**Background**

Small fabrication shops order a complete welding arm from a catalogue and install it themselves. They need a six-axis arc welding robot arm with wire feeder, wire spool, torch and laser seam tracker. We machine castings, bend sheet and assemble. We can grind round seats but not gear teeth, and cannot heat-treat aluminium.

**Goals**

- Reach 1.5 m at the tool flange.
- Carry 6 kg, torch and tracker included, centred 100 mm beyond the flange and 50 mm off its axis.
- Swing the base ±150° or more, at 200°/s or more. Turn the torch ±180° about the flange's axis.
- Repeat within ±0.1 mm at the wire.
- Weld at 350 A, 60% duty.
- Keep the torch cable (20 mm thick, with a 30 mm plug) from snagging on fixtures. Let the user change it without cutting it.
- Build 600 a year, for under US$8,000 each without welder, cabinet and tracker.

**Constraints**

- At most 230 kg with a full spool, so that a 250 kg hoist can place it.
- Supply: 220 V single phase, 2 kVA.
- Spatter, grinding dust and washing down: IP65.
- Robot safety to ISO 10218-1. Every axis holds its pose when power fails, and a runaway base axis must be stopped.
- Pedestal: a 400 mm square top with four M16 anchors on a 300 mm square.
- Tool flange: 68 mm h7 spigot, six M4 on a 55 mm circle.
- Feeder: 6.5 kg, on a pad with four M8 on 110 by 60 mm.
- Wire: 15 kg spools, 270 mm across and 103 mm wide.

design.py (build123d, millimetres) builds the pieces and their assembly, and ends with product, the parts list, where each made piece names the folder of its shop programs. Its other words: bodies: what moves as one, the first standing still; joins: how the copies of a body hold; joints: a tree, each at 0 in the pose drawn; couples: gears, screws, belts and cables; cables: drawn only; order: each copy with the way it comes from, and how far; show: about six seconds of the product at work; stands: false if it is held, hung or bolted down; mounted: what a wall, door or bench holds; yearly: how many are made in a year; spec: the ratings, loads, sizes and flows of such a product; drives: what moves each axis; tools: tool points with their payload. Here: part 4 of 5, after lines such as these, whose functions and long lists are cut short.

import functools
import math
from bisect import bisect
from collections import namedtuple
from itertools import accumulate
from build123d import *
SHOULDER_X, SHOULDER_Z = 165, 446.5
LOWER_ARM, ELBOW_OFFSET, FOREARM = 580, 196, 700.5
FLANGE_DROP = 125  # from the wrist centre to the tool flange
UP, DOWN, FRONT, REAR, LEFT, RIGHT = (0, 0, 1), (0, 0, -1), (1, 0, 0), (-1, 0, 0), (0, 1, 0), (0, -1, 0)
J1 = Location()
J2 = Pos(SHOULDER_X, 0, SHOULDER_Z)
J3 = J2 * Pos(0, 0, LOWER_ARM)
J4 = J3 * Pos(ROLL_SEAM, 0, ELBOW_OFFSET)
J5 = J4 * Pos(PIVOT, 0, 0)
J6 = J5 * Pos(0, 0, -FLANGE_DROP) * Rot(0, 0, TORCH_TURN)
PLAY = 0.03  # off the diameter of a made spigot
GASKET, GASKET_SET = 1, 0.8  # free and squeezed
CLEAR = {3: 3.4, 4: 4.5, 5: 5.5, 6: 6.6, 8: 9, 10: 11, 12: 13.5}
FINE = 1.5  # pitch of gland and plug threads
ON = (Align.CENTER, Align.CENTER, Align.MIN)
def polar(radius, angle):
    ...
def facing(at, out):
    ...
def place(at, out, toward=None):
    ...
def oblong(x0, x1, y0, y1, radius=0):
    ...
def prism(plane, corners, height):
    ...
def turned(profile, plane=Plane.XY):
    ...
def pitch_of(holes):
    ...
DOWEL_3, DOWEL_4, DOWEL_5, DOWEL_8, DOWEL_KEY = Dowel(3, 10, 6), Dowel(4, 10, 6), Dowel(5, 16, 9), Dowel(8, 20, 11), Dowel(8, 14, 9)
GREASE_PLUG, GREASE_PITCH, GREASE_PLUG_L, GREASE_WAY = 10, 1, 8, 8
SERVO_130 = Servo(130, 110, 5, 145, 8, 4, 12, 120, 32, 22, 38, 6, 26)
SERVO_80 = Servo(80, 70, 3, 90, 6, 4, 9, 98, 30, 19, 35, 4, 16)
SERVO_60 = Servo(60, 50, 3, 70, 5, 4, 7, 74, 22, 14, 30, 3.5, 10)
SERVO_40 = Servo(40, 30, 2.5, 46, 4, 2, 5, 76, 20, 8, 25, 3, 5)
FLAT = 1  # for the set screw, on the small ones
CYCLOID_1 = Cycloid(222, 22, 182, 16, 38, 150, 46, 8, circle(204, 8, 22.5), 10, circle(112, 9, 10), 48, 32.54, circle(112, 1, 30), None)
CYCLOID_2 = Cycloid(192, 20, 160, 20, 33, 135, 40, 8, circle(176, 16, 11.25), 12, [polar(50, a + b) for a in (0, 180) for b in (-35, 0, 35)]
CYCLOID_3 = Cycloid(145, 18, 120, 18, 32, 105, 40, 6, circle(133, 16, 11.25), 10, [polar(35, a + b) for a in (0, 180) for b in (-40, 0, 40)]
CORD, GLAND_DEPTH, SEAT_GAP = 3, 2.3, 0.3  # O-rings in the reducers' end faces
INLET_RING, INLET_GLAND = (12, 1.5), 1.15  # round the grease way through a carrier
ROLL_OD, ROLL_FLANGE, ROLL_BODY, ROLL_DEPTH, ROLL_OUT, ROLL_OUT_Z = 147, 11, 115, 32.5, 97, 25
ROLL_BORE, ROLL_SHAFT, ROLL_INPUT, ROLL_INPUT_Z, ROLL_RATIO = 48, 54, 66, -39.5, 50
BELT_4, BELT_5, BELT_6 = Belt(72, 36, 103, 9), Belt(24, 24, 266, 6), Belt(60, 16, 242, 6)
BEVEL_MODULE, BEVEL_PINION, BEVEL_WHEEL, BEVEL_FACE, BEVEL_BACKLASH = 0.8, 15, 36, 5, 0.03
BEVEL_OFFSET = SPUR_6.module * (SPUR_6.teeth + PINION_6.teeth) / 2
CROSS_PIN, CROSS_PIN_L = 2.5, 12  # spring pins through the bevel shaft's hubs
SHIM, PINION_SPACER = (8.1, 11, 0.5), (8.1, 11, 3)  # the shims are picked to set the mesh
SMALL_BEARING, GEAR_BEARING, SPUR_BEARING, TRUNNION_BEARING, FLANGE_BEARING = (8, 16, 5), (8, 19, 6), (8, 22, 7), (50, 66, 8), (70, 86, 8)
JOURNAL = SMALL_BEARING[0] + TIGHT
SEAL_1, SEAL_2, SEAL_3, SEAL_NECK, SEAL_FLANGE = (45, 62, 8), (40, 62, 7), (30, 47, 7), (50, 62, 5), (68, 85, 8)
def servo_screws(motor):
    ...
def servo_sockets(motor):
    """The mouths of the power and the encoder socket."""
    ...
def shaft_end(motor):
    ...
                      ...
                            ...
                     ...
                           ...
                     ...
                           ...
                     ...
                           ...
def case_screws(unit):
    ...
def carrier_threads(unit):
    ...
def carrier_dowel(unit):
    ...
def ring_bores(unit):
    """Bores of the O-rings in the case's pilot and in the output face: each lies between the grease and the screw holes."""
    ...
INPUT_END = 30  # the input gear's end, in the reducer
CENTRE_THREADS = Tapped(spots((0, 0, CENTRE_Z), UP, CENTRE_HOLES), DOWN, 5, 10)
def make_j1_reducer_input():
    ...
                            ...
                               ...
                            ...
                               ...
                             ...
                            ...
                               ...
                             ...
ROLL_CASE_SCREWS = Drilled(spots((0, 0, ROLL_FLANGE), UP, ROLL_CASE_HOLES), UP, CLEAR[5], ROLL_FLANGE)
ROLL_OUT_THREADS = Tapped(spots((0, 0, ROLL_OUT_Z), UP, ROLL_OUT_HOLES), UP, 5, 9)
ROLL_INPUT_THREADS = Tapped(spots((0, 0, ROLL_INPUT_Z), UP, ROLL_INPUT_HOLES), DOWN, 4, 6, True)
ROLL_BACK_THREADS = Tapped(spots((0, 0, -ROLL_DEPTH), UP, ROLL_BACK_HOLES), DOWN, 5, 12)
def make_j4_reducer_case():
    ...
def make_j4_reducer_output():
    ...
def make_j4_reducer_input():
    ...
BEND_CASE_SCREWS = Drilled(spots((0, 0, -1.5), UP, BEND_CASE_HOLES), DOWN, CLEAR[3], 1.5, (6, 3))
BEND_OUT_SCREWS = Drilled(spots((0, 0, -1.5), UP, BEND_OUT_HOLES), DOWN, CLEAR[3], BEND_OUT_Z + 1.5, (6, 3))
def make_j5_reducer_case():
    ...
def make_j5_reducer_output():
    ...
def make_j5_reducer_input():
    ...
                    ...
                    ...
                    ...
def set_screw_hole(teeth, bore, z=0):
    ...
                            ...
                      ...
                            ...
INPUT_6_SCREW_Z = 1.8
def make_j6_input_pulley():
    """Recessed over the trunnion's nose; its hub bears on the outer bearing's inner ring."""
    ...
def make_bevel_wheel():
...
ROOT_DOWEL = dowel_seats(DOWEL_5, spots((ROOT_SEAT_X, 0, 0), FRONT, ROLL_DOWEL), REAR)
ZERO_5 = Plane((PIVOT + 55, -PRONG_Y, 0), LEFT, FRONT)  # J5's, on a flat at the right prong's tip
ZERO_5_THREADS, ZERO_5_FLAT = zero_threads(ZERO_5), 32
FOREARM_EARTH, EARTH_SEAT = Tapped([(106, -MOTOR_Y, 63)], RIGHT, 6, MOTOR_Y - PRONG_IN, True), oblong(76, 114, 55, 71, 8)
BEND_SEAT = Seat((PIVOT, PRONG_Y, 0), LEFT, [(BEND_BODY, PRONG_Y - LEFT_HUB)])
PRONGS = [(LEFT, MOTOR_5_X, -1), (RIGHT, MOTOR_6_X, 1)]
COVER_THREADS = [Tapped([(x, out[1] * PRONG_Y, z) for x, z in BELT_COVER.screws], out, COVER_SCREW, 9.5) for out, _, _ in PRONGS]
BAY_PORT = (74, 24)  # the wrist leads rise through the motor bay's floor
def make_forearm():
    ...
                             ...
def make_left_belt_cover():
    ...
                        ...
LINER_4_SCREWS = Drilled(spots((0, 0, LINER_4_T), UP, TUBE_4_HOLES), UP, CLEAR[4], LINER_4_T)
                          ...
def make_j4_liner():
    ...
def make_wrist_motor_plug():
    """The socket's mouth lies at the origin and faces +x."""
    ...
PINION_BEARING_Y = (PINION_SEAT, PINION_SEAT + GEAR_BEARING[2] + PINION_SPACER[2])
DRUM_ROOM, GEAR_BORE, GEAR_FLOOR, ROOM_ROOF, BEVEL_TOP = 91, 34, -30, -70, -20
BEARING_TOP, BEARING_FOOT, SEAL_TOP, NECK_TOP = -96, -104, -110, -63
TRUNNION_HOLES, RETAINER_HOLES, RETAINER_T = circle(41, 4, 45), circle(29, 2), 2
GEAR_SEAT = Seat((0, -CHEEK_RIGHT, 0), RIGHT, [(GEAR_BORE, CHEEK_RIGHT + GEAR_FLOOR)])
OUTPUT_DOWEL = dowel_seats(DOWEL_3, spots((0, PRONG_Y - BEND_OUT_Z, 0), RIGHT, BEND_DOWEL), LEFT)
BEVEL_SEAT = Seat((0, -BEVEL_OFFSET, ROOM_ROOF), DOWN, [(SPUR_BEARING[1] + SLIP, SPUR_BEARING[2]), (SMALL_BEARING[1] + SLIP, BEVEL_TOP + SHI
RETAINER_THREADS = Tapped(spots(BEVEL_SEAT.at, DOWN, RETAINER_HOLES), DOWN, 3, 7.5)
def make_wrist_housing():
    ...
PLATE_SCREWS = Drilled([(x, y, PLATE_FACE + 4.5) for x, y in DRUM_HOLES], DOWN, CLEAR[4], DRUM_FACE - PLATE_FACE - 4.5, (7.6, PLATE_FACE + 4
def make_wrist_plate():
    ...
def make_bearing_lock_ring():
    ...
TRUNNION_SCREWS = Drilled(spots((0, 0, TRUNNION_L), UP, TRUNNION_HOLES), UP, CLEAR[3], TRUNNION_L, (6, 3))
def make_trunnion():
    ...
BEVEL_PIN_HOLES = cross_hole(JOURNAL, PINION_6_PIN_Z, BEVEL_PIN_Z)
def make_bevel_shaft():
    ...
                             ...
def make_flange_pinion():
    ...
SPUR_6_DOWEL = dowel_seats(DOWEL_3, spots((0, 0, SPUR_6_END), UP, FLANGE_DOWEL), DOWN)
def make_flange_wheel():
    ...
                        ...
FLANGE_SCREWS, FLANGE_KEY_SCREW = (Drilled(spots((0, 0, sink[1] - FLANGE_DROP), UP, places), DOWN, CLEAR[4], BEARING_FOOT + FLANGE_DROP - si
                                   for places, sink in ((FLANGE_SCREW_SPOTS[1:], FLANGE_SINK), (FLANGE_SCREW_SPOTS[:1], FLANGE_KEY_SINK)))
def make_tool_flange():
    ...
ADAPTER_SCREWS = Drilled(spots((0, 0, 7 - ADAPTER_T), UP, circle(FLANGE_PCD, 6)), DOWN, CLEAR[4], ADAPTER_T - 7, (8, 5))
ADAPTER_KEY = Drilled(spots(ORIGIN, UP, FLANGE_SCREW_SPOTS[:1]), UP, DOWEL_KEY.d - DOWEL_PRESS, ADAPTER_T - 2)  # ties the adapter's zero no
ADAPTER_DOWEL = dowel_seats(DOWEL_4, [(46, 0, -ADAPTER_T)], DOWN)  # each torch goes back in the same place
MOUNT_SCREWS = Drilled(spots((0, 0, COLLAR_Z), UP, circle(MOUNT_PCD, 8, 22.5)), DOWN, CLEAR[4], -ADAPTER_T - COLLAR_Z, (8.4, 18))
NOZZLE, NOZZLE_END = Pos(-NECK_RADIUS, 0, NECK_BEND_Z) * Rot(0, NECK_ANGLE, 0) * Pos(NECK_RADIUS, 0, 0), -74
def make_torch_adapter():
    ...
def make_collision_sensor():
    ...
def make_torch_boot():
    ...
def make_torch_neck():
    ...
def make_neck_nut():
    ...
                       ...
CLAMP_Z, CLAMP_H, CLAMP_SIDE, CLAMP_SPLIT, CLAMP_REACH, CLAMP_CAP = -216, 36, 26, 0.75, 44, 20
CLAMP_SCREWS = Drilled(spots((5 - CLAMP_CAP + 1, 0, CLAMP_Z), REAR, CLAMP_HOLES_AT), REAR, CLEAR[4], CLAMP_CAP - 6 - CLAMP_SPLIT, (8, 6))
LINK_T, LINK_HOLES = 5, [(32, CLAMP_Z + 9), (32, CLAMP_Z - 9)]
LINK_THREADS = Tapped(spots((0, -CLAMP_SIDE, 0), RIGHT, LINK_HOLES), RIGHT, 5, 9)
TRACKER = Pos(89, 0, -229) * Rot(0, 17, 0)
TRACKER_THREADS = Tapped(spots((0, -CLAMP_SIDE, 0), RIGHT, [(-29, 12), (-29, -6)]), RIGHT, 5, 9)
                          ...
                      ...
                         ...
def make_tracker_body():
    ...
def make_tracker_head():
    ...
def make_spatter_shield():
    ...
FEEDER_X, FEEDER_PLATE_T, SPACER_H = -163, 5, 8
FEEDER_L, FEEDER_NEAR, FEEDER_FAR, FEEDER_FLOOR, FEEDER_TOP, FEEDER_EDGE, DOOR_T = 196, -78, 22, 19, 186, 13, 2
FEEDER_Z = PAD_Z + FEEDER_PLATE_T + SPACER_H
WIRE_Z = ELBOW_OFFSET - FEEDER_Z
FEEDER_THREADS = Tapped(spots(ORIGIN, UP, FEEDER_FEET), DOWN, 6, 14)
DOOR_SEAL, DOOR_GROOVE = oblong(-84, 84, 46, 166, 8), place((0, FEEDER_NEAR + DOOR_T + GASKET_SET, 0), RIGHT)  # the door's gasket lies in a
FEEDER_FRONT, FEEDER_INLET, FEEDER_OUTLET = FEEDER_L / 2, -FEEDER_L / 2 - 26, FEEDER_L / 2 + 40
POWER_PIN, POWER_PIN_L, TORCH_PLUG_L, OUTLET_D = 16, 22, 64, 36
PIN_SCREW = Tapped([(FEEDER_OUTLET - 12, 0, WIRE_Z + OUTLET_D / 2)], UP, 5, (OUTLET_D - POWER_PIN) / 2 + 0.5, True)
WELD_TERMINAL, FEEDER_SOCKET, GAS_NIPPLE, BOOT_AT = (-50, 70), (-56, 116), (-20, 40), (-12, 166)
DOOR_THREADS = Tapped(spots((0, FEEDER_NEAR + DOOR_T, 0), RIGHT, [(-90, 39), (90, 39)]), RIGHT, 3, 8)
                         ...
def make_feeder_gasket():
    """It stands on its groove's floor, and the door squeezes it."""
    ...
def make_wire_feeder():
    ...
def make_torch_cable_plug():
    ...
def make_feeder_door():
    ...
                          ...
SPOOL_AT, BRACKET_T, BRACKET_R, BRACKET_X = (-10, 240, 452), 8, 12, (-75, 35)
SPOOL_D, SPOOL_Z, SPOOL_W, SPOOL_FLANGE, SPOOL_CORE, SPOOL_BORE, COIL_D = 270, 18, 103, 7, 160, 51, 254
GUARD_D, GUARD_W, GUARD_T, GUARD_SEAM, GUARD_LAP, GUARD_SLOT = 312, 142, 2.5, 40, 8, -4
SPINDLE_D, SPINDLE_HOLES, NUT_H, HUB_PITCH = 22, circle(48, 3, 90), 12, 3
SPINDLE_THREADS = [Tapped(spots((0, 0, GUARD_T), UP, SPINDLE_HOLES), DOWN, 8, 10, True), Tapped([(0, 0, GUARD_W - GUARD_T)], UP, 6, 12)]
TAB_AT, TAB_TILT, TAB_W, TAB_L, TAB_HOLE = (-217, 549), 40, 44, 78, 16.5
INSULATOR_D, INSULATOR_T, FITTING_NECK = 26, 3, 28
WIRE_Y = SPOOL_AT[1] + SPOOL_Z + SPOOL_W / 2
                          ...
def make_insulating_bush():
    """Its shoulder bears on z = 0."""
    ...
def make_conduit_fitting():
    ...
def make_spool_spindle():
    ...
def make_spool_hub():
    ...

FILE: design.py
def make_hub_nut():
    with BuildPart() as nut:
        add(turned([(SPOOL_BORE - 1, 0), (84, 0), (84, NUT_H, 2), (SPOOL_BORE - 1, NUT_H)]))
        with PolarLocations(46, 8):
            Cylinder(9, 2 * NUT_H, mode=Mode.SUBTRACT)
    return nut.part


def make_spool():
    with BuildPart() as spool:
        add(turned([(SPOOL_BORE, 0), (SPOOL_D, 0, 1), (SPOOL_D, SPOOL_FLANGE), (SPOOL_CORE, SPOOL_FLANGE), (SPOOL_CORE, SPOOL_W - SPOOL_FLANGE), (SPOOL_D, SPOOL_W - SPOOL_FLANGE), (SPOOL_D, SPOOL_W, 1), (SPOOL_BORE, SPOOL_W)]))
        with BuildSketch(Plane.XY, Plane.XY.offset(SPOOL_W - 4)):  # pockets between the ribs
            Circle(SPOOL_D / 2 - 6)
            Circle(45, mode=Mode.SUBTRACT)
            with PolarLocations(0, 8, angular_range=180):
                Rectangle(SPOOL_D, 3, mode=Mode.SUBTRACT)
        extrude(amount=4, mode=Mode.SUBTRACT)
    return spool.part


def make_wire_coil(): return turned([(SPOOL_CORE, SPOOL_FLANGE), (COIL_D, SPOOL_FLANGE), (COIL_D, SPOOL_W - SPOOL_FLANGE), (SPOOL_CORE, SPOOL_W - SPOOL_FLANGE)])


def dish(diameter, height):
    with BuildPart() as shell:
        Cylinder(diameter / 2, height, align=ON)
        fillet(shell.edges().sort_by(Axis.Z)[0], 16)
        offset(amount=-GUARD_T, openings=shell.faces().sort_by(Axis.Z)[-1])
    return shell.part


def make_guard_back():
    with BuildPart() as back:
        add(dish(GUARD_D - 2 * GUARD_T - 0.4, GUARD_SEAM + GUARD_LAP))
        with Locations(*SPINDLE_HOLES):
            Hole(CLEAR[8] / 2)
    return back.part


def make_guard_lid():
    """Its floor lies on z = 0; the wire leaves by the slot on -x."""
    with BuildPart() as lid:
        add(dish(GUARD_D, GUARD_W - GUARD_SEAM))
        Hole(CLEAR[6] / 2)
        add(prism(facing((-GUARD_D / 2 + 20, 0, 0), REAR), oblong(-26, 26, -88, -26, 10), 30), mode=Mode.SUBTRACT)
    return lid.part


# ---------------------------------------------------------------- where the units stand
def seats(frame, holes, lift=0):
    return [frame * place(at, holes.out) * Pos(0, 0, lift) for at in holes.points]


def belt_way(slant):
    x, z = polar(1, 180 - slant)
    return x, 0, z


BOX_FACE = place((-FOOT / 2, 0, BOX_Z), REAR)
EARTHED = ("base", "turret", "lower arm", "elbow", "forearm")
EARTHS = [frame * place(hole.points[0], hole.out, toward) for frame, hole, toward in ((J1, BASE_EARTH, UP), (J1, TURRET_EARTH, RIGHT), (J2, ARM_EARTH, UP), (J3, ELBOW_EARTH, UP), (J4, FOREARM_EARTH, UP))]
BOX = BOX_FACE * Pos(0, 0, PARTITION_T + BOX_GASKET_SET)
TUBE_BUSHES = [place((0, 0, DECK_UNDER), DOWN), Pos(0, 0, TUBE_TOP)]
HEAVIES = [BOX * Pos(*at, BOX_HEIGHT) for at in HEAVY_PLUGS]
BOARD, HATCH_FACE = BOX * Pos(*BOARD_AT, BOARD_Z - BOARD_T), BOX * Pos(*HATCH_AT, BOX_HEIGHT)
REDUCER_1, REDUCER_2, REDUCER_3 = place(J1_SEAT.at, DOWN), place(J2_SEAT.at, RIGHT, REAR), J3 * place(J3_SEAT.at, RIGHT)
REDUCER_4, REDUCER_5 = J3 * place(J4_SEAT.at, FRONT), J4 * place(BEND_SEAT.at, RIGHT)
CYCLOIDS = [(REDUCER_1, CYCLOID_1), (REDUCER_2, CYCLOID_2), (REDUCER_3, CYCLOID_3)]
CASE_RINGS = [at * Pos(0, 0, GLAND_DEPTH / 2 - SEAT_GAP - unit.pilot_h) for at, unit in CYCLOIDS]
OUTPUT_RINGS = [at * Pos(0, 0, unit.out_z - GLAND_DEPTH / 2) for at, unit in CYCLOIDS]
INLET_RINGS = [at * Pos(*unit.inlet, unit.out_z - INLET_GLAND / 2) for at, unit in CYCLOIDS[1:]]
MOTOR_1, MOTOR_2, MOTOR_3 = place(MOTOR_1_SEAT.at, DOWN), place(MOTOR_2_SEAT.at, RIGHT, REAR), J3 * place(MOTOR_3_SEAT.at, RIGHT)
MOTOR_4 = J3 * place((RAIL_X - PLATE_T, MOTOR_4_Y, ELBOW_OFFSET), FRONT)
MOTOR_5, MOTOR_6 = (J4 * place((x, out[1] * MOTOR_Y, MOTOR_Z), out, (sockets, 0, 0)) for out, x, sockets in PRONGS)
ROTOR_5, ROTOR_6 = (J4 * place((x, out[1] * MOTOR_Y, MOTOR_Z), out, belt_way(slant)) for (out, x, _), slant in zip(PRONGS, (SLANT_5, SLANT_6)))
PULLEY_AT_4, PULLEY_AT_5, PULLEY_AT_6 = MOTOR_4 * Pos(0, 0, BELT_4_X - RAIL_X + PLATE_T), ROTOR_5 * Pos(0, 0, BELT_Y - MOTOR_Y), ROTOR_6 * Pos(0, 0, BELT_Y - MOTOR_Y)
LOOP_4 = J3 * place((BELT_4_X, 0, ELBOW_OFFSET), FRONT, RIGHT)
LOOP_5, LOOP_6 = J5 * place((0, BELT_Y, 0), LEFT, belt_way(SLANT_5)), J5 * place((0, -BELT_Y, 0), RIGHT, belt_way(SLANT_6))
WHEEL_1, WHEEL_4 = Pos(0, 0, WHEEL_Z), REDUCER_4 * Pos(0, 0, ROLL_INPUT_Z)
SHROUD = REDUCER_4 * Pos(0, 0, -ROLL_DEPTH)
SHROUD_SEATS = [SHROUD * place((x, y, -height), DOWN, RIGHT) for x, y, height in SHROUD_POSTS]
# The wrist's harness parts at a power and an encoder connector in the elbow, which also anchor its slack turn
WRIST_CLIPS = [SHROUD_SEATS[3] * Rot(0, 0, -30), SHROUD_SEATS[2]]
WRIST_SOCKETS = [at * clip_eye(WELD_CLIP) * place((0, -12, 0), RIGHT) for at in WRIST_CLIPS]
END_WASHER, END_WASHER_T = MOTOR_1 * Pos(0, 0, SERVO_130.length), 3
SIDE_LID, REAR_LID = (J3 * plane.offset(GASKET_SET).location for plane in (SIDE_PLANE, REAR_PLANE))
LEFT_LID, RIGHT_LID = (J4 * place((0, out[1] * (PRONG_Y + GASKET_SET), 0), out) for out in (LEFT, RIGHT))
TUBE_4_AT, TRUNNION_AT = J4 * place((ROOT_FACE, 0, 0), FRONT), J5 * place(GEAR_SEAT.at, RIGHT)
BEVEL = J5 * place((0, -BEVEL_OFFSET, 0), UP, RIGHT)
RETAINER_AT, FLANGE_AT = J5 * place(BEVEL_SEAT.at, DOWN), J6 * Pos(0, 0, FLANGE_DROP)
BEVEL_BEARINGS = [BEVEL * Pos(0, 0, z) for z in (BEVEL_TOP - SMALL_BEARING[2], ROOM_ROOF)]
PINION_BEARINGS = [J5 * place((0, -y, 0), RIGHT) for y in PINION_BEARING_Y]
SHIMS = [PINION_BEARINGS[0] * Pos(0, 0, -SHIM[2]), BEVEL_BEARINGS[1] * Pos(0, 0, SPUR_BEARING[2])]
CROSS_PINS = seats(BEVEL, BEVEL_PIN_HOLES, (CROSS_PIN_L - JOURNAL) / 2)
MOTOR_PLUGS = [motor * Pos(mouth) for motor in (MOTOR_5, MOTOR_6) for mouth in servo_sockets(SERVO_40)]
FEEDER, SPOOL = J3 * Pos(FEEDER_X, 0, FEEDER_Z), place(SPOOL_AT, LEFT)
TAB_WAY = (-polar(1, TAB_TILT)[1], 0, polar(1, TAB_TILT)[0])
TAB = Plane((TAB_AT[0], WIRE_Y, TAB_AT[1]), LEFT, TAB_WAY).offset(BRACKET_R + BRACKET_T).location
LOOM_PLUGS = {plug: [place(spout.at, spout.out) for spout in SPOUTS.values() if spout.plug == plug] for plug in (SMALL_PLUG, ENCODER_PLUG, MOTOR_PLUG, ARM_PLUG)}
WELD_ELBOW = place((WELD_EXIT[0], -HOOD_RIGHT, WELD_EXIT[1]), RIGHT)
INSULATORS, FITTING_AT = [TAB, TAB * place((0, 0, -BRACKET_T), DOWN)], TAB * Pos(0, 0, INSULATOR_T)
PANEL_FACE = -HOOD_RIGHT - HOOD_T
HARNESS_GROMMET, *GROMMETS = (place((x, y, z), out) for (x, z, _), y, out in ((HARNESS_PORT, PANEL_FACE, RIGHT), (HOSE_PORT, PANEL_FACE, RIGHT), (MOTOR_PORT, HOOD_LEFT, LEFT)))
CLIPS, HARNESS_CLIPS = seats(J2, CLIP_THREADS), [J2 * place(at, RIGHT, REAR) for at in HARNESS_POSTS.points]
RIGHT_SEATS = seats(J4, COVER_THREADS[1], GASKET_SET + BELT_COVER.lug)
CLIP_SPACERS = [RIGHT_SEATS[k] * Rot(0, 0, angle) for k, angle in LEAD_CLIP_SCREWS.items()]
LEAD_CLIPS = [at * place((0, 0, CLIP_SPACER[2] + CLIP_LEGS), DOWN) for at in CLIP_SPACERS]
PLUGS = [at for port in HUB_PLUGS for at in seats(J2, port)]
# Inlet and outlet of J1, J2 and J3: both plugs come out for a change of grease
GREASE_PORTS = [at for frame, port in ((J1, J1_INLET), (J1, J1_OUTLET), (J2, HUB_INLETS[0][0]), (J1, J2_OUTLET[0]), (J2, HUB_INLETS[1][0]), (J3, J3_OUTLET[0])) for at in seats(frame, port, -1)]
CARRIER_DOWELS = [at for frame, unit in CYCLOIDS for at in seats(frame, carrier_dowel(unit), -DOWEL_8.sunk)]
WRIST_DOWELS = [*seats(J5, OUTPUT_DOWEL, -DOWEL_3.sunk), *seats(FLANGE_AT, SPUR_6_DOWEL, -DOWEL_3.sunk)]
PLATE_WASHERS = [motor * Pos(x, y, z) * Rot(turn, 0, 0) for motor, slots, z, turn in ((MOTOR_4, SLOTS_4, 0, 180), (MOTOR_5, SLOTS_5, PLATE_T, 0), (MOTOR_6, SLOTS_5, PLATE_T, 0)) for x, y in slots]


# ---------------------------------------------------------------- screws
def on_flat(frame, shaft):
    return frame * place((shaft / 2 - FLAT + 3, 0, 0), FRONT)


Screws = namedtuple("Screws", "body d length places")
SCREWS = {
    "bottom plate": Screws("base", 4, 8, seats(J1, BOTTOM_THREADS, BOTTOM_T)),
    **{f"{body} earth": Screws(body, 6, 10, [at * Pos(0, 0, STAR_T + LUG_T)]) for body, at in zip(EARTHED, EARTHS)},
    "connector box": Screws("base", 6, 25, seats(BOX, BOX_SCREWS)),
    "heavy connectors": Screws("base", 4, 10, [at for frame in HEAVIES for at in seats(frame, HEAVY_SCREWS)]),
    "battery board": Screws("base", 3, 8, seats(BOX, BOARD_THREADS, BOARD_T)),
    "battery hatch": Screws("base", 4, 10, seats(BOX, HATCH_THREADS, BOX_GASKET_SET + HATCH_T)),
    "J1 carrier": Screws("base", 10, 35, seats(J1, CARRIER_SCREWS)),
    "J1 case": Screws("turret", 8, 35, seats(REDUCER_1, case_screws(CYCLOID_1))),
    "J1 pointer": Screws("turret", 5, 10, seats(J1, POINTER_1_THREADS, POINTER_T)),
    "J1 wheel": Screws("J1 input", 5, 16, seats(WHEEL_1, WHEEL_SCREWS)),
    "J1 pinion": Screws("J1 rotor", 6, 16, [END_WASHER * Pos(0, 0, END_WASHER_T)]),
    "J1 motor": Screws("turret", 8, 25, seats(MOTOR_1, servo_screws(SERVO_130))),
    "J2 case": Screws("turret", 8, 35, seats(REDUCER_2, case_screws(CYCLOID_2))),
    "J2 motor": Screws("turret", 8, 25, seats(MOTOR_2, servo_screws(SERVO_130))),
    "J2 input": Screws("J2 rotor", 6, 90, [REDUCER_2 * Pos(0, 0, INPUT_END)]),
    "splitter": Screws("turret", 5, 10, seats(J1, SPLITTER_SCREWS)),
    "turret cover": Screws("turret", 5, 10, seats(J1, HOOD_THREADS, HOOD_T)),
    "access panel": Screws("turret", 3, 8, seats(J1, PANEL_THREADS, HOOD_T)),
    "cover spares": Screws("turret", 3, 8, seats(J1, HOOD_SPARES)),
    "J2 hub": Screws("lower arm", 12, 40, seats(J2, HUB_SCREWS[0], HUBS[0].washer[2])),
    "J3 hub": Screws("lower arm", 10, 35, seats(J2, HUB_SCREWS[1], HUBS[1].washer[2])),
    "clips": Screws("lower arm", 5, 12, seats(J2, CLIP_THREADS, CLIP_LEGS)),
    "harness clips": Screws("lower arm", 5, 12, seats(J2, HARNESS_POSTS, CLIP_LEGS)),
    "J2 pointer": Screws("lower arm", 3, 8, seats(J2, POINTER_2_THREADS, POINTER_T)),
    "J3 pointer": Screws("lower arm", 3, 8, seats(J2, POINTER_THREADS, POINTER_T)),
    "J4 pointer": Screws("elbow", 3, 8, seats(J3, POINTER_4_THREADS, POINTER_T)),
    "J3 zero": Screws("elbow", 3, 8, seats(J3, ZERO_3_THREADS, POINTER_T)),
    "J5 zero": Screws("forearm", 3, 8, seats(J4, ZERO_5_THREADS, POINTER_T)),
    "J3 case": Screws("elbow", 6, 30, seats(REDUCER_3, case_screws(CYCLOID_3))),
    "J3 motor": Screws("elbow", 6, 20, seats(MOTOR_3, servo_screws(SERVO_80))),
    "J3 input": Screws("J3 rotor", 6, 70, [REDUCER_3 * Pos(0, 0, INPUT_END)]),

    "J4 case": Screws("elbow", 5, 20, seats(REDUCER_4, ROLL_CASE_SCREWS)),
    "J4 pulley": Screws("J4 input", 4, 20, seats(WHEEL_4, PULLEY_4_SCREWS)),
    "J4 guard": Screws("elbow", 5, 40, [*SHROUD_SEATS[:2], WRIST_CLIPS[0] * Pos(0, 0, CLIP_LEGS)]),
    "J4 guard post": Screws("elbow", 5, 65, [WRIST_CLIPS[1] * Pos(0, 0, CLIP_LEGS)]),
    "J4 motor": Screws("elbow", 5, 12, seats(MOTOR_4, servo_screws(SERVO_60))),
    "J4 plate": Screws("elbow", 4, 12, [at * Pos(0, 0, 0.8) for at in PLATE_WASHERS[:4]]),
    "side cover": Screws("elbow", 4, 16, seats(SIDE_LID, cover_screws(SIDE_COVER))),
    "rear cover": Screws("elbow", 4, 16, seats(REAR_LID, cover_screws(REAR_COVER))),
    "forearm": Screws("forearm", 5, 25, seats(J4, ROOT_SCREWS)),
    "J4 liner": Screws("forearm", 4, 12, seats(TUBE_4_AT, LINER_4_SCREWS)),
    "J5 case": Screws("forearm", 3, 8, seats(REDUCER_5, BEND_CASE_SCREWS)),
    "J5 motor": Screws("forearm", 4, 10, seats(MOTOR_5, servo_screws(SERVO_40))),
    "J6 motor": Screws("forearm", 4, 10, seats(MOTOR_6, servo_screws(SERVO_40))),
    "J5 plate": Screws("forearm", 4, 12, [at * Pos(0, 0, 0.8) for at in PLATE_WASHERS[4:6]]),
    "J6 plate": Screws("forearm", 4, 12, [at * Pos(0, 0, 0.8) for at in PLATE_WASHERS[6:]]),
    "left belt cover": Screws("forearm", 4, 16, seats(J4, COVER_THREADS[0], GASKET_SET + BELT_COVER.lug)),
    "right belt cover": Screws("forearm", 4, 16, [at for k, at in enumerate(RIGHT_SEATS) if k not in LEAD_CLIP_SCREWS]),
    "lead clips": Screws("forearm", 4, 30, [at * Pos(0, 0, CLIP_SPACER[2] + CLIP_LEGS) for at in CLIP_SPACERS]),
    "J5 output": Screws("wrist", 3, 30, seats(REDUCER_5, BEND_OUT_SCREWS)),
    "trunnion": Screws("wrist", 3, 16, seats(TRUNNION_AT, TRUNNION_SCREWS)),
    "retainer": Screws("wrist", 3, 8, seats(J5, RETAINER_THREADS, RETAINER_T)),
    "wrist plate": Screws("wrist", 4, 20, seats(J5, PLATE_SCREWS)),
    "tool flange": Screws("flange", 4, 25, seats(FLANGE_AT, FLANGE_SCREWS)),
    "under the dowel": Screws("flange", 4, 20, seats(FLANGE_AT, FLANGE_KEY_SCREW)),
    "torch adapter": Screws("flange", 4, 12, seats(J6, ADAPTER_SCREWS)),
    "torch": Screws("flange", 4, 12, seats(J6, MOUNT_SCREWS)),
    "tracker clamp": Screws("flange", 4, 20, seats(J6, CLAMP_SCREWS)),
    "tracker link": Screws("flange", 5, 12, seats(J6, LINK_THREADS, LINK_T)),
    "tracker": Screws("flange", 5, 12, seats(J6 * TRACKER, TRACKER_THREADS, LINK_T)),
    "feeder": Screws("elbow", 6, 25, seats(FEEDER, FEEDER_THREADS, SPACER_H + FEEDER_PLATE_T)),
    "feeder door": Screws("elbow", 3, 8, seats(FEEDER, DOOR_THREADS, DOOR_T)),
    "power pin": Screws("elbow", 5, 12, [FEEDER * Pos(PIN_SCREW.points[0][0], 0, WIRE_Z + (POWER_PIN - PLAY) / 2 + 12)]),
    "feeder plate": Screws("elbow", 8, 16, seats(J3, PAD_THREADS, FEEDER_PLATE_T)),
    "spool bracket": Screws("turret", 8, 20, seats(J1, BRACKET_THREADS, BRACKET_T)),
    "spool spindle": Screws("turret", 8, 20, seats(SPOOL, SPINDLE_THREADS[0], GUARD_T + BRACKET_T)),
    "spool guard": Screws("turret", 6, 12, seats(SPOOL, SPINDLE_THREADS[1], GUARD_T)),
}
SCREW_SIZES = sorted({(s.d, s.length) for s in SCREWS.values()})
SET_SCREWS = {
    "J4 rotor": [on_flat(PULLEY_AT_4, SERVO_60.shaft)],
    "J5 rotor": [on_flat(PULLEY_AT_5, SERVO_40.shaft)],
    "J5 input": [on_flat(LOOP_5, SERVO_40.shaft)],
    "J6 rotor": [on_flat(PULLEY_AT_6, SERVO_40.shaft)],
    "J6 pinion": [on_flat(LOOP_6 * Pos(0, 0, INPUT_6_SCREW_Z), GEAR_BEARING[0])],
}
SET_SCREW_PLACES = [at for places in SET_SCREWS.values() for at in places]


def screws_of(d, length):
    return [(group, at) for group, s in SCREWS.items() if (s.d, s.length) == (d, length) for at in s.places]


def screw_copies(group):
    _, d, length, _ = SCREWS[group]
    return [f"Screw M{d}x{length}-{k}" for k, (owner, _) in enumerate(screws_of(d, length), 1) if owner == group]


if __name__ == "__main__":
    servo_130, shaft_130, servo_40, shaft_40 = make_servo_130(), make_servo_130_shaft(), make_servo_40(), make_servo_40_shaft()
    outer_698, inner_698, set_screw, plate_washer = make_gear_bearing_outer(), make_gear_bearing_inner(), make_set_screw(), washer(4.3, 9, 0.8)
    heavy, hood_grommet, plug, plug_ring = make_heavy_connector(), grommet(HOSE_PORT[2], 20, HOOD_T, 1.5), make_screw_plug(), washer(*PLUG_RING)
    weld_clip, harness_clip, lead_clip, clip_spacer = p_clip(WELD_CLIP), p_clip(HARNESS_CLIP), p_clip(LEAD_CLIP), washer(*CLIP_SPACER)
    star_washer, earth_lug, tube_bush, taper_plug, inlet_ring = make_star_washer(), make_earth_lug(), make_tube_bush(), make_taper_plug(), o_ring(*INLET_RING)
    dowel_8, dowel_3, washer_12, washer_10, shim, spring_pin = dowel(DOWEL_8), dowel(DOWEL_3), washer(*HUBS[0].washer), washer(*HUBS[1].washer), washer(*SHIM), make_spring_pin()
    motor_plug, insulator, wrist_socket, wrist_plug, small_plug = make_wrist_motor_plug(), make_insulating_bush(), make_wrist_socket(), round_plug(WRIST_PLUG), round_plug(SMALL_PLUG)
    wrist_plate, pulley_5, belt_gasket, spacer = make_wrist_motor_plate(), make_j5_pulley(), make_belt_gasket(), washer(CLEAR[6], 20, SPACER_H)
    assembly = Compound(children=[
        J1 * make_base(),  # Base-1
        Pos(0, 0, BOTTOM_RECESS - BOTTOM_T) * make_bottom_plate(),  # Bottom plate-1
        Pos(0, 0, TUBE_FOOT) * make_j1_cable_tube(),  # J1 cable tube-1
        *[at * tube_bush for at in TUBE_BUSHES],  # Tube bush
        *[at * dowel_8 for at in CARRIER_DOWELS],  # Dowel 8x20
        *[at * taper_plug for at in GREASE_PORTS],  # Grease port plug
        *[at * star_washer for at in EARTHS],  # Earth lock washer
        *[at * Pos(0, 0, STAR_T) * earth_lug for at in EARTHS],  # Earth lug
        BOX_FACE * make_box_partition(),  # Box partition-1
        BOX_FACE * make_cable_entry(),  # Cable entry-1
        BOX_FACE * Pos(0, 0, PARTITION_T) * make_box_gasket(),  # Box gasket-1
        BOX * make_connector_box(),  # Connector box-1
        BOARD * make_battery_board(),  # Battery board-1
        HATCH_FACE * make_hatch_gasket(),  # Hatch gasket-1
        HATCH_FACE * Pos(0, 0, BOX_GASKET_SET) * make_battery_hatch(),  # Battery hatch-1
        *[at * heavy for at in HEAVIES],  # Heavy connector
        BOX * Pos(WELD_PORT.points[0]) * gland(WELD_PORT.d, 0, 30, 20),  # Welding socket-1
        BOX * Pos(FEEDER_PORT.points[0]) * gland(FEEDER_PORT.d, 0, 22, 14),  # Signal socket-1
        seats(BOX, HOSE_PORTS)[0] * gland(HOSE_PORTS.d, 6, 22),  # Gas fitting-1
        seats(BOX, HOSE_PORTS)[1] * gland(HOSE_PORTS.d, 4, 22),  # Air fitting-1
        REDUCER_1 * make_j1_reducer_case(),  # J1 reducer case-1
        REDUCER_1 * make_j1_reducer_carrier(),  # J1 reducer carrier-1
        REDUCER_1 * make_j1_reducer_input(),  # J1 reducer input-1
        CASE_RINGS[0] * o_ring(ring_bores(CYCLOID_1)[0]),  # J1 case O-ring-1
        OUTPUT_RINGS[0] * o_ring(ring_bores(CYCLOID_1)[1]),  # J1 output O-ring-1
        WHEEL_1 * make_j1_wheel(),  # J1 wheel-1
        J1 * make_turret(),  # Turret-1
        Pos(0, -STOP_RADIUS, STOP_TIP) * make_stop_pin(),  # Stop pin-1
        POINTER_1_PLANE.location * make_j1_pointer(),  # J1 pointer-1
        place((0, 0, TURRET_UNDER + SEAL_1[2]), DOWN) * lip_seal(SEAL_1),  # J1 seal-1
        MOTOR_1 * Pos(0, 0, PILOT_GLAND[1] / 2) * o_ring(SERVO_130.pilot, PILOT_CORD),  # J1 motor O-ring-1
        MOTOR_1 * servo_130,  # Servomotor 130-1
        MOTOR_1 * shaft_130,  # Servomotor 130 shaft-1
        Pos(-GEAR_CENTRES, 0, PINION_Z) * make_j1_pinion(),  # J1 pinion-1
        END_WASHER * washer(CLEAR[6], 28, END_WASHER_T),  # End washer-1
        J1 * make_loom_splitter(),  # Loom splitter-1
        *[at * small_plug for at in LOOM_PLUGS[SMALL_PLUG]],  # Signal plug
        LOOM_PLUGS[ENCODER_PLUG][0] * round_plug(ENCODER_PLUG),  # Encoder trunk plug-1
        LOOM_PLUGS[MOTOR_PLUG][0] * round_plug(MOTOR_PLUG),  # Motor trunk plug-1
        LOOM_PLUGS[ARM_PLUG][0] * round_plug(ARM_PLUG),  # Harness plug-1
        J1 * make_turret_cover(),  # Turret cover-1
        place((0, -HOOD_RIGHT, 0), RIGHT) * make_access_panel(),  # Access panel-1
        HARNESS_GROMMET * grommet(HARNESS_PORT[2], HARNESS, HOOD_T, 1.5),  # Harness grommet-1
        *[at * hood_grommet for at in GROMMETS],  # Cover grommet
        WELD_ELBOW * make_elbow_gland(),  # Welding elbow-1
        WELD_ELBOW * Pos(0, 0, -HOOD_T - 6) * hex_nut(ELBOW_GLAND, 32, 6),  # Elbow nut-1
        place((SHOULDER_X, SEAL_2_Y + SEAL_2[2], SHOULDER_Z), RIGHT) * lip_seal(SEAL_2),  # J2 seal-1
        REDUCER_2 * make_j2_reducer_case(),  # J2 reducer case-1
        REDUCER_2 * make_j2_reducer_carrier(),  # J2 reducer carrier-1
        REDUCER_2 * make_j2_reducer_input(),  # J2 reducer input-1
        CASE_RINGS[1] * o_ring(ring_bores(CYCLOID_2)[0]),  # J2 case O-ring-1
        OUTPUT_RINGS[1] * o_ring(ring_bores(CYCLOID_2)[1]),  # J2 output O-ring-1
        MOTOR_2 * servo_130,  # Servomotor 130-2
        MOTOR_2 * shaft_130,  # Servomotor 130 shaft-2
        J2 * make_lower_arm(),  # Lower arm-1
        *[at * plug_ring for at in PLUGS],  # Plug ring
        *[at * Pos(0, 0, PLUG_RING[2]) * plug for at in PLUGS],  # Grease plug
        *[at * inlet_ring for at in INLET_RINGS],  # Inlet O-ring
        *[at * washer_12 for at in seats(J2, HUB_SCREWS[0])],  # Washer M12
        *[at * washer_10 for at in seats(J2, HUB_SCREWS[1])],  # Washer M10
        *[at * weld_clip for at in CLIPS + WRIST_CLIPS],  # Cable clip
        *[at * harness_clip for at in HARNESS_CLIPS],  # Harness clip
        J2 * place((POINTER_2_X, POINTER_Y, 0), REAR) * make_j2_pointer(),  # J2 pointer-1
        J2 * place((POINTER_X, POINTER_Y, LOWER_ARM), FRONT) * make_j3_pointer(),  # J3 pointer-1
        J3 * make_elbow_housing(),  # Elbow housing-1
        J3 * place((0, SEAL_3_Y + SEAL_3[2], 0), RIGHT) * lip_seal(SEAL_3),  # J3 seal-1
        REDUCER_3 * make_j3_reducer_case(),  # J3 reducer case-1
        REDUCER_3 * make_j3_reducer_carrier(),  # J3 reducer carrier-1
        REDUCER_3 * make_j3_reducer_input(),  # J3 reducer input-1
        CASE_RINGS[2] * o_ring(ring_bores(CYCLOID_3)[0]),  # J3 case O-ring-1
        OUTPUT_RINGS[2] * o_ring(ring_bores(CYCLOID_3)[1]),  # J3 output O-ring-1
        MOTOR_3 * make_servo_80(),  # Servomotor 80-1
        MOTOR_3 * make_servo_80_shaft(),  # Servomotor 80 shaft-1
        seats(J3, LEAD_PORT)[0] * gland(LEAD_PORT.d, 14, 18),  # Lead gland-1
        REDUCER_4 * make_j4_reducer_case(),  # J4 reducer case-1
        REDUCER_4 * make_j4_reducer_output(),  # J4 reducer output-1
        REDUCER_4 * make_j4_reducer_input(),  # J4 reducer input-1
        WHEEL_4 * make_j4_pulley(),  # J4 pulley-1
        MOTOR_4 * make_j4_motor_plate(),  # J4 motor plate-1
        MOTOR_4 * make_servo_60(),  # Servomotor 60-1
        MOTOR_4 * make_servo_60_shaft(),  # Servomotor 60 shaft-1
        PULLEY_AT_4 * make_j4_motor_pulley(),  # J4 motor pulley-1
        LOOP_4 * make_j4_belt(),  # J4 belt-1
        SHROUD * make_j4_belt_guard(),  # J4 belt guard-1
        *[at * wrist_socket for at in WRIST_SOCKETS],  # Wrist socket
        *[at * wrist_plug for at in WRIST_SOCKETS],  # Wrist plug
        J3 * SIDE_PLANE.location * make_side_gasket(),  # Side gasket-1
        SIDE_LID * make_elbow_side_cover(),  # Elbow side cover-1
        seats(SIDE_LID, HARNESS_ENTRY)[0] * gland(HARNESS_ENTRY.d, HARNESS, 24),  # Harness gland-1
        J3 * REAR_PLANE.location * make_rear_gasket(),  # Rear gasket-1
        REAR_LID * make_elbow_rear_cover(),  # Elbow rear cover-1
        seats(REAR_LID, TORCH_PORT)[0] * grommet(TORCH_PORT.d, TORCH_CABLE, COVER_WALL),  # Torch grommet-1
        J3 * place(POINTER_4_AT, RIGHT) * make_j4_pointer(),  # J4 pointer-1
        *[at * make_zero_plate() for at in (J3 * ZERO_3.location, J4 * ZERO_5.location)],  # Zero plate
        J4 * make_forearm(),  # Forearm-1
        seats(J4, ROOT_DOWEL, -DOWEL_5.sunk)[0] * dowel(DOWEL_5),  # Dowel 5x16-1
        J4 * place((BAY_PORT[0], 0, BAY_FLOOR), DOWN) * grommet(BAY_PORT[1], 20, BAY_WALL - 0.5, 1.2),  # Bay grommet-1
        TUBE_4_AT * Pos(0, 0, -TUBE_4_LEDGE) * make_j4_cable_tube(),  # J4 cable tube-1
        TUBE_4_AT * make_j4_liner(),  # J4 liner-1
        *[at * wrist_plate for at in (MOTOR_5, MOTOR_6)],  # Wrist motor plate
        *[at * servo_40 for at in (MOTOR_5, MOTOR_6)],  # Servomotor 40
        *[at * shaft_40 for at in (ROTOR_5, ROTOR_6)],  # Servomotor 40 shaft
        *[at * motor_plug for at in MOTOR_PLUGS],  # Wrist motor plug
        *[at * plate_washer for at in PLATE_WASHERS],  # Washer M4
        *[at * pulley_5 for at in (PULLEY_AT_5, LOOP_5)],  # J5 pulley
        LOOP_5 * make_j5_belt(),  # J5 belt-1
        REDUCER_5 * make_j5_reducer_case(),  # J5 reducer case-1
        REDUCER_5 * make_j5_reducer_output(),  # J5 reducer output-1
        J4 * place(BEND_SEAT.at, RIGHT, belt_way(SLANT_5)) * make_j5_reducer_input(),  # J5 reducer input-1
        PULLEY_AT_6 * make_j6_motor_pulley(),  # J6 motor pulley-1
        LOOP_6 * make_j6_input_pulley(),  # J6 input pulley-1
        LOOP_6 * make_j6_belt(),  # J6 belt-1
        *[J4 * place((0, y, 0), RIGHT) * belt_gasket for y in (PRONG_Y + GASKET, -PRONG_Y)],  # Belt gasket
        LEFT_LID * make_left_belt_cover(),  # Left belt cover-1
        RIGHT_LID * make_right_belt_cover(),  # Right belt cover-1
        *[at * clip_spacer for at in CLIP_SPACERS],  # Clip spacer
        *[at * lead_clip for at in LEAD_CLIPS],  # Lead clip
        J5 * make_wrist_housing(),  # Wrist housing-1
        *[at * dowel_3 for at in WRIST_DOWELS],  # Dowel 3x10
        TRUNNION_AT * make_trunnion(),  # Trunnion-1
        TRUNNION_AT * make_trunnion_bearing_outer(),  # Trunnion bearing outer-1
        TRUNNION_AT * make_trunnion_bearing_inner(),  # Trunnion bearing inner-1
        *[at * outer_698 for at in PINION_BEARINGS],  # Bearing 698 outer
        *[at * inner_698 for at in PINION_BEARINGS],  # Bearing 698 inner
        BEVEL_BEARINGS[0] * make_small_bearing_outer(),  # Bearing 688 outer-1
        BEVEL_BEARINGS[0] * make_small_bearing_inner(),  # Bearing 688 inner-1
        BEVEL_BEARINGS[1] * make_spur_bearing_outer(),  # Bearing 608 outer-1
        BEVEL_BEARINGS[1] * make_spur_bearing_inner(),  # Bearing 608 inner-1
        *[at * shim for at in SHIMS],  # Shim ring
        PINION_BEARINGS[0] * Pos(0, 0, GEAR_BEARING[2]) * washer(*PINION_SPACER),  # Spacer ring-1
        J5 * place((0, -BEVEL_OFFSET, 0), LEFT, belt_way(SLANT_6)) * make_bevel_pinion(),  # Bevel pinion-1
        BEVEL * make_bevel_wheel(),  # Bevel wheel-1
        BEVEL * make_bevel_shaft(),  # Bevel shaft-1
        RETAINER_AT * make_bearing_retainer(),  # Bearing retainer-1
        BEVEL * make_flange_pinion(),  # Flange pinion-1
        *[at * spring_pin for at in CROSS_PINS],  # Spring pin
        J5 * place((0, 0, ROOM_ROOF + SEAL_NECK[2]), DOWN) * lip_seal(SEAL_NECK),  # Neck seal-1
        J5 * make_wrist_plate(),  # Wrist plate-1

        J5 * Pos(0, 0, BEARING_FOOT) * make_flange_bearing_outer(),  # Flange bearing outer-1
        J5 * Pos(0, 0, BEARING_FOOT) * make_flange_bearing_inner(),  # Flange bearing inner-1
        J5 * make_bearing_lock_ring(),  # Bearing lock ring-1
        J5 * Pos(0, 0, SEAL_TOP - SEAL_FLANGE[2]) * lip_seal(SEAL_FLANGE),  # Flange seal-1
        FLANGE_AT * make_flange_wheel(),  # Flange wheel-1
        FLANGE_AT * make_wrist_liner(),  # Wrist liner-1
        FLANGE_AT * make_tool_flange(),  # Tool flange-1
        J6 * make_torch_adapter(),  # Torch adapter-1
        seats(J6, ADAPTER_KEY, -DOWEL_KEY.sunk)[0] * dowel(DOWEL_KEY),  # Dowel 8x14-1
        seats(J6, ADAPTER_DOWEL, -DOWEL_4.sunk)[0] * dowel(DOWEL_4),  # Dowel 4x10-1
        J6 * make_collision_sensor(),  # Collision sensor-1
        J6 * make_torch_boot(),  # Torch boot-1
        J6 * make_torch_neck(),  # Torch neck-1
        J6 * make_neck_nut(),  # Neck nut-1
        J6 * NOZZLE * make_gas_nozzle(),  # Gas nozzle-1
        J6 * make_tracker_clamp(),  # Tracker clamp-1
        J6 * make_clamp_cap(),  # Clamp cap-1
        J6 * place((0, -CLAMP_SIDE, 0), RIGHT) * make_tracker_link(),  # Tracker link-1
        J6 * TRACKER * make_tracker_body(),  # Tracker body-1
        J6 * TRACKER * make_tracker_head(),  # Tracker head-1
        J6 * TRACKER * make_spatter_shield(),  # Spatter shield-1
        J3 * Pos(0, 0, PAD_Z) * make_feeder_plate(),  # Feeder plate-1
        *[at * spacer for at in seats(FEEDER, FEEDER_THREADS)],  # Feeder spacer
        FEEDER * make_wire_feeder(),  # Wire feeder-1
        FEEDER * make_feeder_door(),  # Feeder door-1
        FEEDER * DOOR_GROOVE * make_feeder_gasket(),  # Feeder gasket-1
        FEEDER * place((FEEDER_FRONT, *BOOT_AT), FRONT) * make_terminal_boot(),  # Terminal boot-1
        FEEDER * place((FEEDER_OUTLET, 0, WIRE_Z), FRONT) * make_torch_cable_plug(),  # Torch cable plug-1
        J1 * make_spool_bracket(),  # Spool bracket-1
        *[at * insulator for at in INSULATORS],  # Insulating bush
        FITTING_AT * make_conduit_fitting(),  # Conduit fitting-1
        INSULATORS[1] * Pos(0, 0, INSULATOR_T) * hex_nut(12, 18, 10.8),  # Nut M12-1
        SPOOL * make_guard_back(),  # Guard back-1
        SPOOL * make_spool_spindle(),  # Spool spindle-1
        SPOOL * make_spool_hub(),  # Spool hub-1
        SPOOL * Pos(0, 0, SPOOL_Z) * make_spool(),  # Spool-1
        SPOOL * Pos(0, 0, SPOOL_Z) * make_wire_coil(),  # Wire coil-1
        SPOOL * Pos(0, 0, SPOOL_Z + SPOOL_W) * make_hub_nut(),  # Hub nut-1
        SPOOL * Rot(0, 0, GUARD_SLOT) * place((0, 0, GUARD_W), DOWN) * make_guard_lid(),  # Guard lid-1
        *[at * set_screw for at in SET_SCREW_PLACES],  # Set screw M3x3
        *[at * cap_screw(3, 8) for _, at in screws_of(3, 8)],  # Screw M3x8
        *[at * cap_screw(3, 16) for _, at in screws_of(3, 16)],  # Screw M3x16
        *[at * cap_screw(3, 30) for _, at in screws_of(3, 30)],  # Screw M3x30
        *[at * cap_screw(4, 8) for _, at in screws_of(4, 8)],  # Screw M4x8
        *[at * cap_screw(4, 10) for _, at in screws_of(4, 10)],  # Screw M4x10
        *[at * cap_screw(4, 12) for _, at in screws_of(4, 12)],  # Screw M4x12
        *[at * cap_screw(4, 16) for _, at in screws_of(4, 16)],  # Screw M4x16
        *[at * cap_screw(4, 20) for _, at in screws_of(4, 20)],  # Screw M4x20
        *[at * cap_screw(4, 25) for _, at in screws_of(4, 25)],  # Screw M4x25
        *[at * cap_screw(4, 30) for _, at in screws_of(4, 30)],  # Screw M4x30
        *[at * cap_screw(5, 10) for _, at in screws_of(5, 10)],  # Screw M5x10
        *[at * cap_screw(5, 12) for _, at in screws_of(5, 12)],  # Screw M5x12
        *[at * cap_screw(5, 16) for _, at in screws_of(5, 16)],  # Screw M5x16
        *[at * cap_screw(5, 20) for _, at in screws_of(5, 20)],  # Screw M5x20
        *[at * cap_screw(5, 25) for _, at in screws_of(5, 25)],  # Screw M5x25
        *[at * cap_screw(5, 40) for _, at in screws_of(5, 40)],  # Screw M5x40
        *[at * cap_screw(5, 65) for _, at in screws_of(5, 65)],  # Screw M5x65
        *[at * cap_screw(6, 10) for _, at in screws_of(6, 10)],  # Screw M6x10
        *[at * cap_screw(6, 12) for _, at in screws_of(6, 12)],  # Screw M6x12
        *[at * cap_screw(6, 16) for _, at in screws_of(6, 16)],  # Screw M6x16
        *[at * cap_screw(6, 20) for _, at in screws_of(6, 20)],  # Screw M6x20
        *[at * cap_screw(6, 25) for _, at in screws_of(6, 25)],  # Screw M6x25
        *[at * cap_screw(6, 30) for _, at in screws_of(6, 30)],  # Screw M6x30
        *[at * cap_screw(6, 70) for _, at in screws_of(6, 70)],  # Screw M6x70
        *[at * cap_screw(6, 90) for _, at in screws_of(6, 90)],  # Screw M6x90
        *[at * cap_screw(8, 16) for _, at in screws_of(8, 16)],  # Screw M8x16
        *[at * cap_screw(8, 20) for _, at in screws_of(8, 20)],  # Screw M8x20
        *[at * cap_screw(8, 25) for _, at in screws_of(8, 25)],  # Screw M8x25
        *[at * cap_screw(8, 35) for _, at in screws_of(8, 35)],  # Screw M8x35
        *[at * cap_screw(10, 35) for _, at in screws_of(10, 35)],  # Screw M10x35
        *[at * cap_screw(12, 40) for _, at in screws_of(12, 40)],  # Screw M12x40
    ])


# ---------------------------------------------------------------- the list of pieces
IRON, CAST_ALLOY, BAR_ALLOY, SHEET, GEAR_STEEL, SHAFT_STEEL = "cast iron", "aluminium A356", "aluminium 6061-T6", "steel DC01", "case-hardening steel 16MnCr5", "steel C45"
PLATE_STEEL, TOUGH_STEEL, SHEET_ALLOY, ACETAL, NYLON, FOAM, NBR = "mild steel S235", "alloy steel 42CrMo4", "aluminium 5052-H32", "acetal (POM)", "PA12", "foam", "rubber NBR"
WHITE, BLACK, CHARCOAL = "white paint", "black paint", "#2e3034 paint"


def made(material, finish, *names):
    return {name: {"folder": name.lower().replace(" ", "_"), "material": material, "finish": finish} for name in names}


def tapped(*groups):
    return [{"male": False, "d": h.d, "pitch": pitch_of(h), "from": list(at), "to": list(Vector(at) - Vector(h.out) * h.depth)} for h in groups for at in h.points]


def thread(male, d, pitch, z0, z1):
    return [{"male": male, "d": d, "pitch": pitch, "from": [0, 0, z0], "to": [0, 0, z1]}]


def bought(name, material, finish, grams=None, threads=None, **more):
    return {"bought": name, "material": material, "finish": finish, **({"grams": grams} if grams else {}), **({"threads": threads} if threads else {}), **more}


def servo(motor, watts, torque, grams):
    name, piece = f"AC servomotor {motor.frame} frame, 220 V, {watts} W, {torque} N m, 24 V brake, absolute encoder", f"Servomotor {motor.frame}"
    return {piece: bought(name, "aluminium", BLACK, round(0.75 * grams)),
            f"{piece} shaft": bought(name, "steel", "steel", round(0.25 * grams), tapped(shaft_end(motor)) if motor.shaft > 14 else None)}


def reducer(axis, name, finish, output, grams, output_threads=None, input_threads=None, case_threads=None):
    return {f"{axis} reducer case": bought(name, "steel", finish, grams[0], case_threads), f"{axis} reducer {output}": bought(name, "steel", finish, grams[1], output_threads),
            f"{axis} reducer input": bought(name, "steel", "steel", grams[2], input_threads)}


def bearing(piece, name):
    return {f"{piece} {ring}": bought(name, "steel", "steel") for ring in ("outer", "inner")}


def seal(size):
    return bought(f"rotary shaft seal {size[0]} x {size[1]} x {size[2]}, type A, NBR", "rubber NBR", "black rubber")


def belt(size):
    return bought(f"timing belt 3MGT, {size.width} wide, endless, {size.teeth} teeth", "rubber", "black rubber")


def stock_pulley(teeth, bore, screw_z=0):
    return bought(f"timing pulley 3MGT, {teeth} teeth, flanged, bore {bore}, M3 set screw hole", "aluminium", "aluminium", threads=tapped(set_screw_hole(teeth, bore, screw_z)))


TORCH = "air-cooled robot MIG torch 350 A at 60%, 20 degree neck, with collision sensor"
SEAM_TRACKER = "laser seam tracker 24 V 6 W, with air knife"
WIRE_FEEDER = "robot wire feeder, four rolls, 24 V 100 W, with gas valve, insulated case, closed door with gasket"
SPOOL_HOLDER = "spool holder, hub 51 mm, with friction brake"
WIRE = "welding wire ER70S-6 1.2 mm, 15 kg on a D270 spool"
BEVEL_PAIR = f"bevel gear pair module {BEVEL_MODULE}, {BEVEL_PINION} and {BEVEL_WHEEL} teeth, hardened and lapped, pinion on its shaft"
PAINTED_OVER = [SCREWS[group][1:3] for group in ("J2 case", "J3 case")]

PIECES = {
    **made(IRON, CHARCOAL, "Base"), **made(IRON, WHITE, "Turret"), **made(CAST_ALLOY, CHARCOAL, "Connector box"),
    **made(CAST_ALLOY, WHITE, "Lower arm", "Elbow housing", "Elbow side cover", "Elbow rear cover", "Forearm", "Left belt cover", "Right belt cover", "Wrist housing"),
    **made(BAR_ALLOY, WHITE, "Wrist plate"), **made(BAR_ALLOY, "aluminium", "Tracker clamp", "Clamp cap"), **made(BAR_ALLOY, "black anodised", "Torch adapter"),
    **made(SHEET_ALLOY, "aluminium", "Tracker link"), **made(ACETAL, "white plastic", "Tube bush", "Wrist liner"), **made(NYLON, "white plastic", "J4 liner", "J4 belt guard"), **made(TOUGH_STEEL, "steel", "Stop pin"),
    **made(SHEET, CHARCOAL, "Bottom plate", "Box partition", "Battery hatch", "Turret cover", "Access panel"), **made(SHEET, "blackened steel", "J1 pointer", "J2 pointer", "J3 pointer", "J4 pointer", "Zero plate"), **made(PLATE_STEEL, BLACK, "Feeder plate", "Spool bracket"),
    **made(PLATE_STEEL, "zinc steel", "J4 motor plate", "Wrist motor plate"), **made(SHEET, "zinc steel", "Bearing retainer"),
    **made(GEAR_STEEL, "steel", "J1 wheel", "J1 pinion", "Flange wheel", "Flange pinion"), **made(SHAFT_STEEL, "blackened steel", "J1 cable tube", "J4 cable tube", "Trunnion", "Bevel shaft", "Bearing lock ring", "Tool flange"),
    **made(FOAM, "black foam", "Box gasket", "Hatch gasket"), **made(NBR, "black rubber", "Side gasket", "Rear gasket", "Belt gasket"), **made("FR4", "green", "Battery board"),
    **servo(SERVO_130, 1500, 6, 8500), **servo(SERVO_80, 750, 2.4, 3300), **servo(SERVO_60, 200, 0.64, 1400), **servo(SERVO_40, 100, 0.32, 650),
    **reducer("J1", "cycloidal reducer, hollow, size 50C, three cranks, 32.54 to 1, 490 N m", "steel", "carrier", (6000, 7700, 900), tapped(carrier_threads(CYCLOID_1)), tapped(CENTRE_THREADS)),
    **reducer("J2", "cycloidal reducer, size 60, three cranks, 121 to 1, 600 N m", WHITE, "carrier", (3200, 5600, 500), tapped(carrier_threads(CYCLOID_2))),
    **reducer("J3", "cycloidal reducer, size 20E, 81 to 1, 167 N m", WHITE, "carrier", (1400, 3100, 200), tapped(carrier_threads(CYCLOID_3))),
    **reducer("J4", f"large-bore strain wave reducer, size 32 with {ROLL_BORE} mm hollow shaft and crossed rollers, 50 to 1, 76 N m", "steel", "output", (3060, 900, 400),
              tapped(ROLL_OUT_THREADS), tapped(ROLL_INPUT_THREADS), tapped(ROLL_BACK_THREADS)),
    **reducer("J5", "strain wave reducer, flat unit 17 with input shaft, 100 to 1, 24 N m", "blackened steel", "output", (330, 320, 70)),
    **{f"J{k} {side} O-ring": {"bought": f"ORING {bore}x{CORD}"} for k, (_, unit) in enumerate(CYCLOIDS, 1) for side, bore in zip(("case", "output"), ring_bores(unit))},
    "J1 motor O-ring": {"bought": f"ORING {SERVO_130.pilot}x{PILOT_CORD}"}, "Inlet O-ring": {"bought": f"ORING {INLET_RING[0]}x{INLET_RING[1]}"},
    "J1 seal": seal(SEAL_1), "J2 seal": seal(SEAL_2), "J3 seal": seal(SEAL_3), "Neck seal": seal(SEAL_NECK), "Flange seal": seal(SEAL_FLANGE),
    **bearing("Bearing 688", "ball bearing 688 ZZ, 8 x 16 x 5"), **bearing("Bearing 698", "ball bearing 698 ZZ, 8 x 19 x 6, 2.2 kN"), **bearing("Bearing 608", "ball bearing 608 ZZ, 8 x 22 x 7, 3.3 kN"),
    **bearing("Trunnion bearing", "slim four-point ball bearing 50 x 66 x 8, sealed, 5 kN"),
    **bearing("Flange bearing", "slim four-point ball bearing 70 x 86 x 8, preloaded, 6 kN"),
    "J4 belt": belt(BELT_4), "J5 belt": belt(BELT_5), "J6 belt": belt(BELT_6),
    "J4 motor pulley": stock_pulley(BELT_4.driver, SERVO_60.shaft), "J5 pulley": stock_pulley(BELT_5.driver, SERVO_40.shaft), "J6 motor pulley": stock_pulley(BELT_6.driver, SERVO_40.shaft),
    "J6 input pulley": stock_pulley(BELT_6.driven, GEAR_BEARING[0], INPUT_6_SCREW_Z),
    "J4 pulley": bought(f"timing pulley 3MGT, {BELT_4.driven} teeth, hobbed, one flange, bore {ROLL_BORE}, recess {ROLL_INPUT}, six holes for M4", "aluminium", "aluminium"),
    "Bevel pinion": bought(BEVEL_PAIR + ": pinion", "steel", "steel"), "Bevel wheel": bought(BEVEL_PAIR + ": wheel", "steel", "steel"),
    "Shim ring": bought("shim ring 8 x 11, 0.3 to 0.7 thick in steps of 0.02, steel", "steel", "steel"), "Spacer ring": bought("spacer ring 8 x 11 x 3, ground steel", "steel", "steel"),
    "Spring pin": bought(f"slotted spring pin ISO 8752 {CROSS_PIN} x {CROSS_PIN_L}, heavy duty, 4.38 kN", "spring steel", "blackened steel"),
    **{f"Dowel {d}x{length}": bought(f"hardened dowel pin {d} m6 x {length}, steel, ISO 8734", "steel", "steel") for d, length, _ in (DOWEL_3, DOWEL_4, DOWEL_5, DOWEL_8, DOWEL_KEY)},
    "Grease port plug": bought("taper screw plug DIN906 M10x1, steel, hexagon socket 5", "steel", "zinc steel", threads=thread(True, GREASE_PLUG, GREASE_PITCH, 0, -GREASE_PLUG_L)),
    "End washer": bought("shaft end washer 6.6 x 28 x 3, steel", "steel", "blackened steel"),
    "Grease plug": bought("screw plug DIN908 M20x1.5, steel, hexagon socket 10", "steel", "zinc steel", threads=thread(True, PLUG, FINE, 0, -14)),
    "Plug ring": bought("flat sealing ring DIN 7603 20 x 24 x 1.5, copper, for M20", "copper", "copper"),
    "Heavy connector": bought("heavy-duty connector size 16B, bulkhead housing with 40-pole insert, 500 V 16 A, keyed", "aluminium", "grey paint", 260),
    "Welding socket": bought("welding panel socket 35-50, 400 A, M32x1.5", "PA6", "black plastic", 130, thread(True, WELD_PORT.d, FINE, 0, -20)),
    "Signal socket": bought("circular panel socket, 19 poles, 5 A, M20x1.5, keyed", "brass", "nickel", 45, thread(True, FEEDER_PORT.d, FINE, 0, -14)),
    **{f"{use} fitting": bought(f"bulkhead push-in fitting, M16x1.5, for {d} mm hose", "brass", "nickel", 35, thread(True, HOSE_PORTS.d, FINE, 0, -8)) for use, d in (("Gas", 8), ("Air", 6))},
    "Loom splitter": bought("potted distribution box with seven keyed sockets and five tails, 500 V 20 A, IP67", "PA6", "black plastic", 320, tapped(*LOOM_SOCKETS)),
    **{name: bought(f"keyed round plug M{plug.thread}x{PLUG_PITCH}, {use}, IP67", "aluminium", "nickel", threads=thread(True, plug.thread, PLUG_PITCH, 0, -PLUG_THREAD_L)) for name, plug, use in (
        ("Signal plug", SMALL_PLUG, "60 V 5 A"), ("Encoder trunk plug", ENCODER_PLUG, "screened, 30 V 1 A"), ("Motor trunk plug", MOTOR_PLUG, "500 V 16 A"),
        ("Harness plug", ARM_PLUG, "hybrid, 250 V 12 A and screened pairs"), ("Wrist plug", WRIST_PLUG, "screened, 250 V 5 A"))},
    "Wrist socket": bought(f"keyed round cable socket M{WRIST_PLUG.thread}x{PLUG_PITCH}, screened, 250 V 5 A, IP67", "aluminium", "nickel", threads=tapped(WRIST_SOCKET_THREAD)),
    "Cable entry": bought("split cable entry for seven lines with plugs, IP65, 2 mm panel", "rubber", "black rubber", flexible=True),
    "Wrist motor plug": bought("angled motor plug, keyed, 250 V 5 A, IP67", "PA6", "black plastic"),
    "Cover grommet": bought("split rubber grommet for a 40 mm hole, 40 x 20, 2 mm panel", "rubber", "black rubber", flexible=True),
    "Harness grommet": bought("split rubber grommet for a 32 mm hole, 32 x 25, 2 mm panel", "rubber", "black rubber", flexible=True),
    "Torch grommet": bought("split rubber grommet for a 40 mm hole, 40 x 20, 3.5 mm panel", "rubber", "black rubber", flexible=True),
    "Bay grommet": bought("split rubber grommet for a 24 mm hole, 24 x 20, 4.5 mm panel", "rubber", "black rubber", flexible=True),
    "Earth lug": bought("ring terminal M6, 4 mm2, tinned copper", "copper", "tin"), "Earth lock washer": bought("serrated lock washer DIN6798 A 6.4", "steel", "zinc steel"),
    "Welding elbow": bought("insulated elbow feed-through for welding cable, 400 A, M25x1.5", "PA6", "#45474b plastic", 160, thread(True, ELBOW_GLAND, FINE, 0, -26)),
    "Elbow nut": bought("lock nut M25x1.5, polyamide", "PA6", "black plastic", threads=thread(False, ELBOW_GLAND, FINE, 0, 6)),
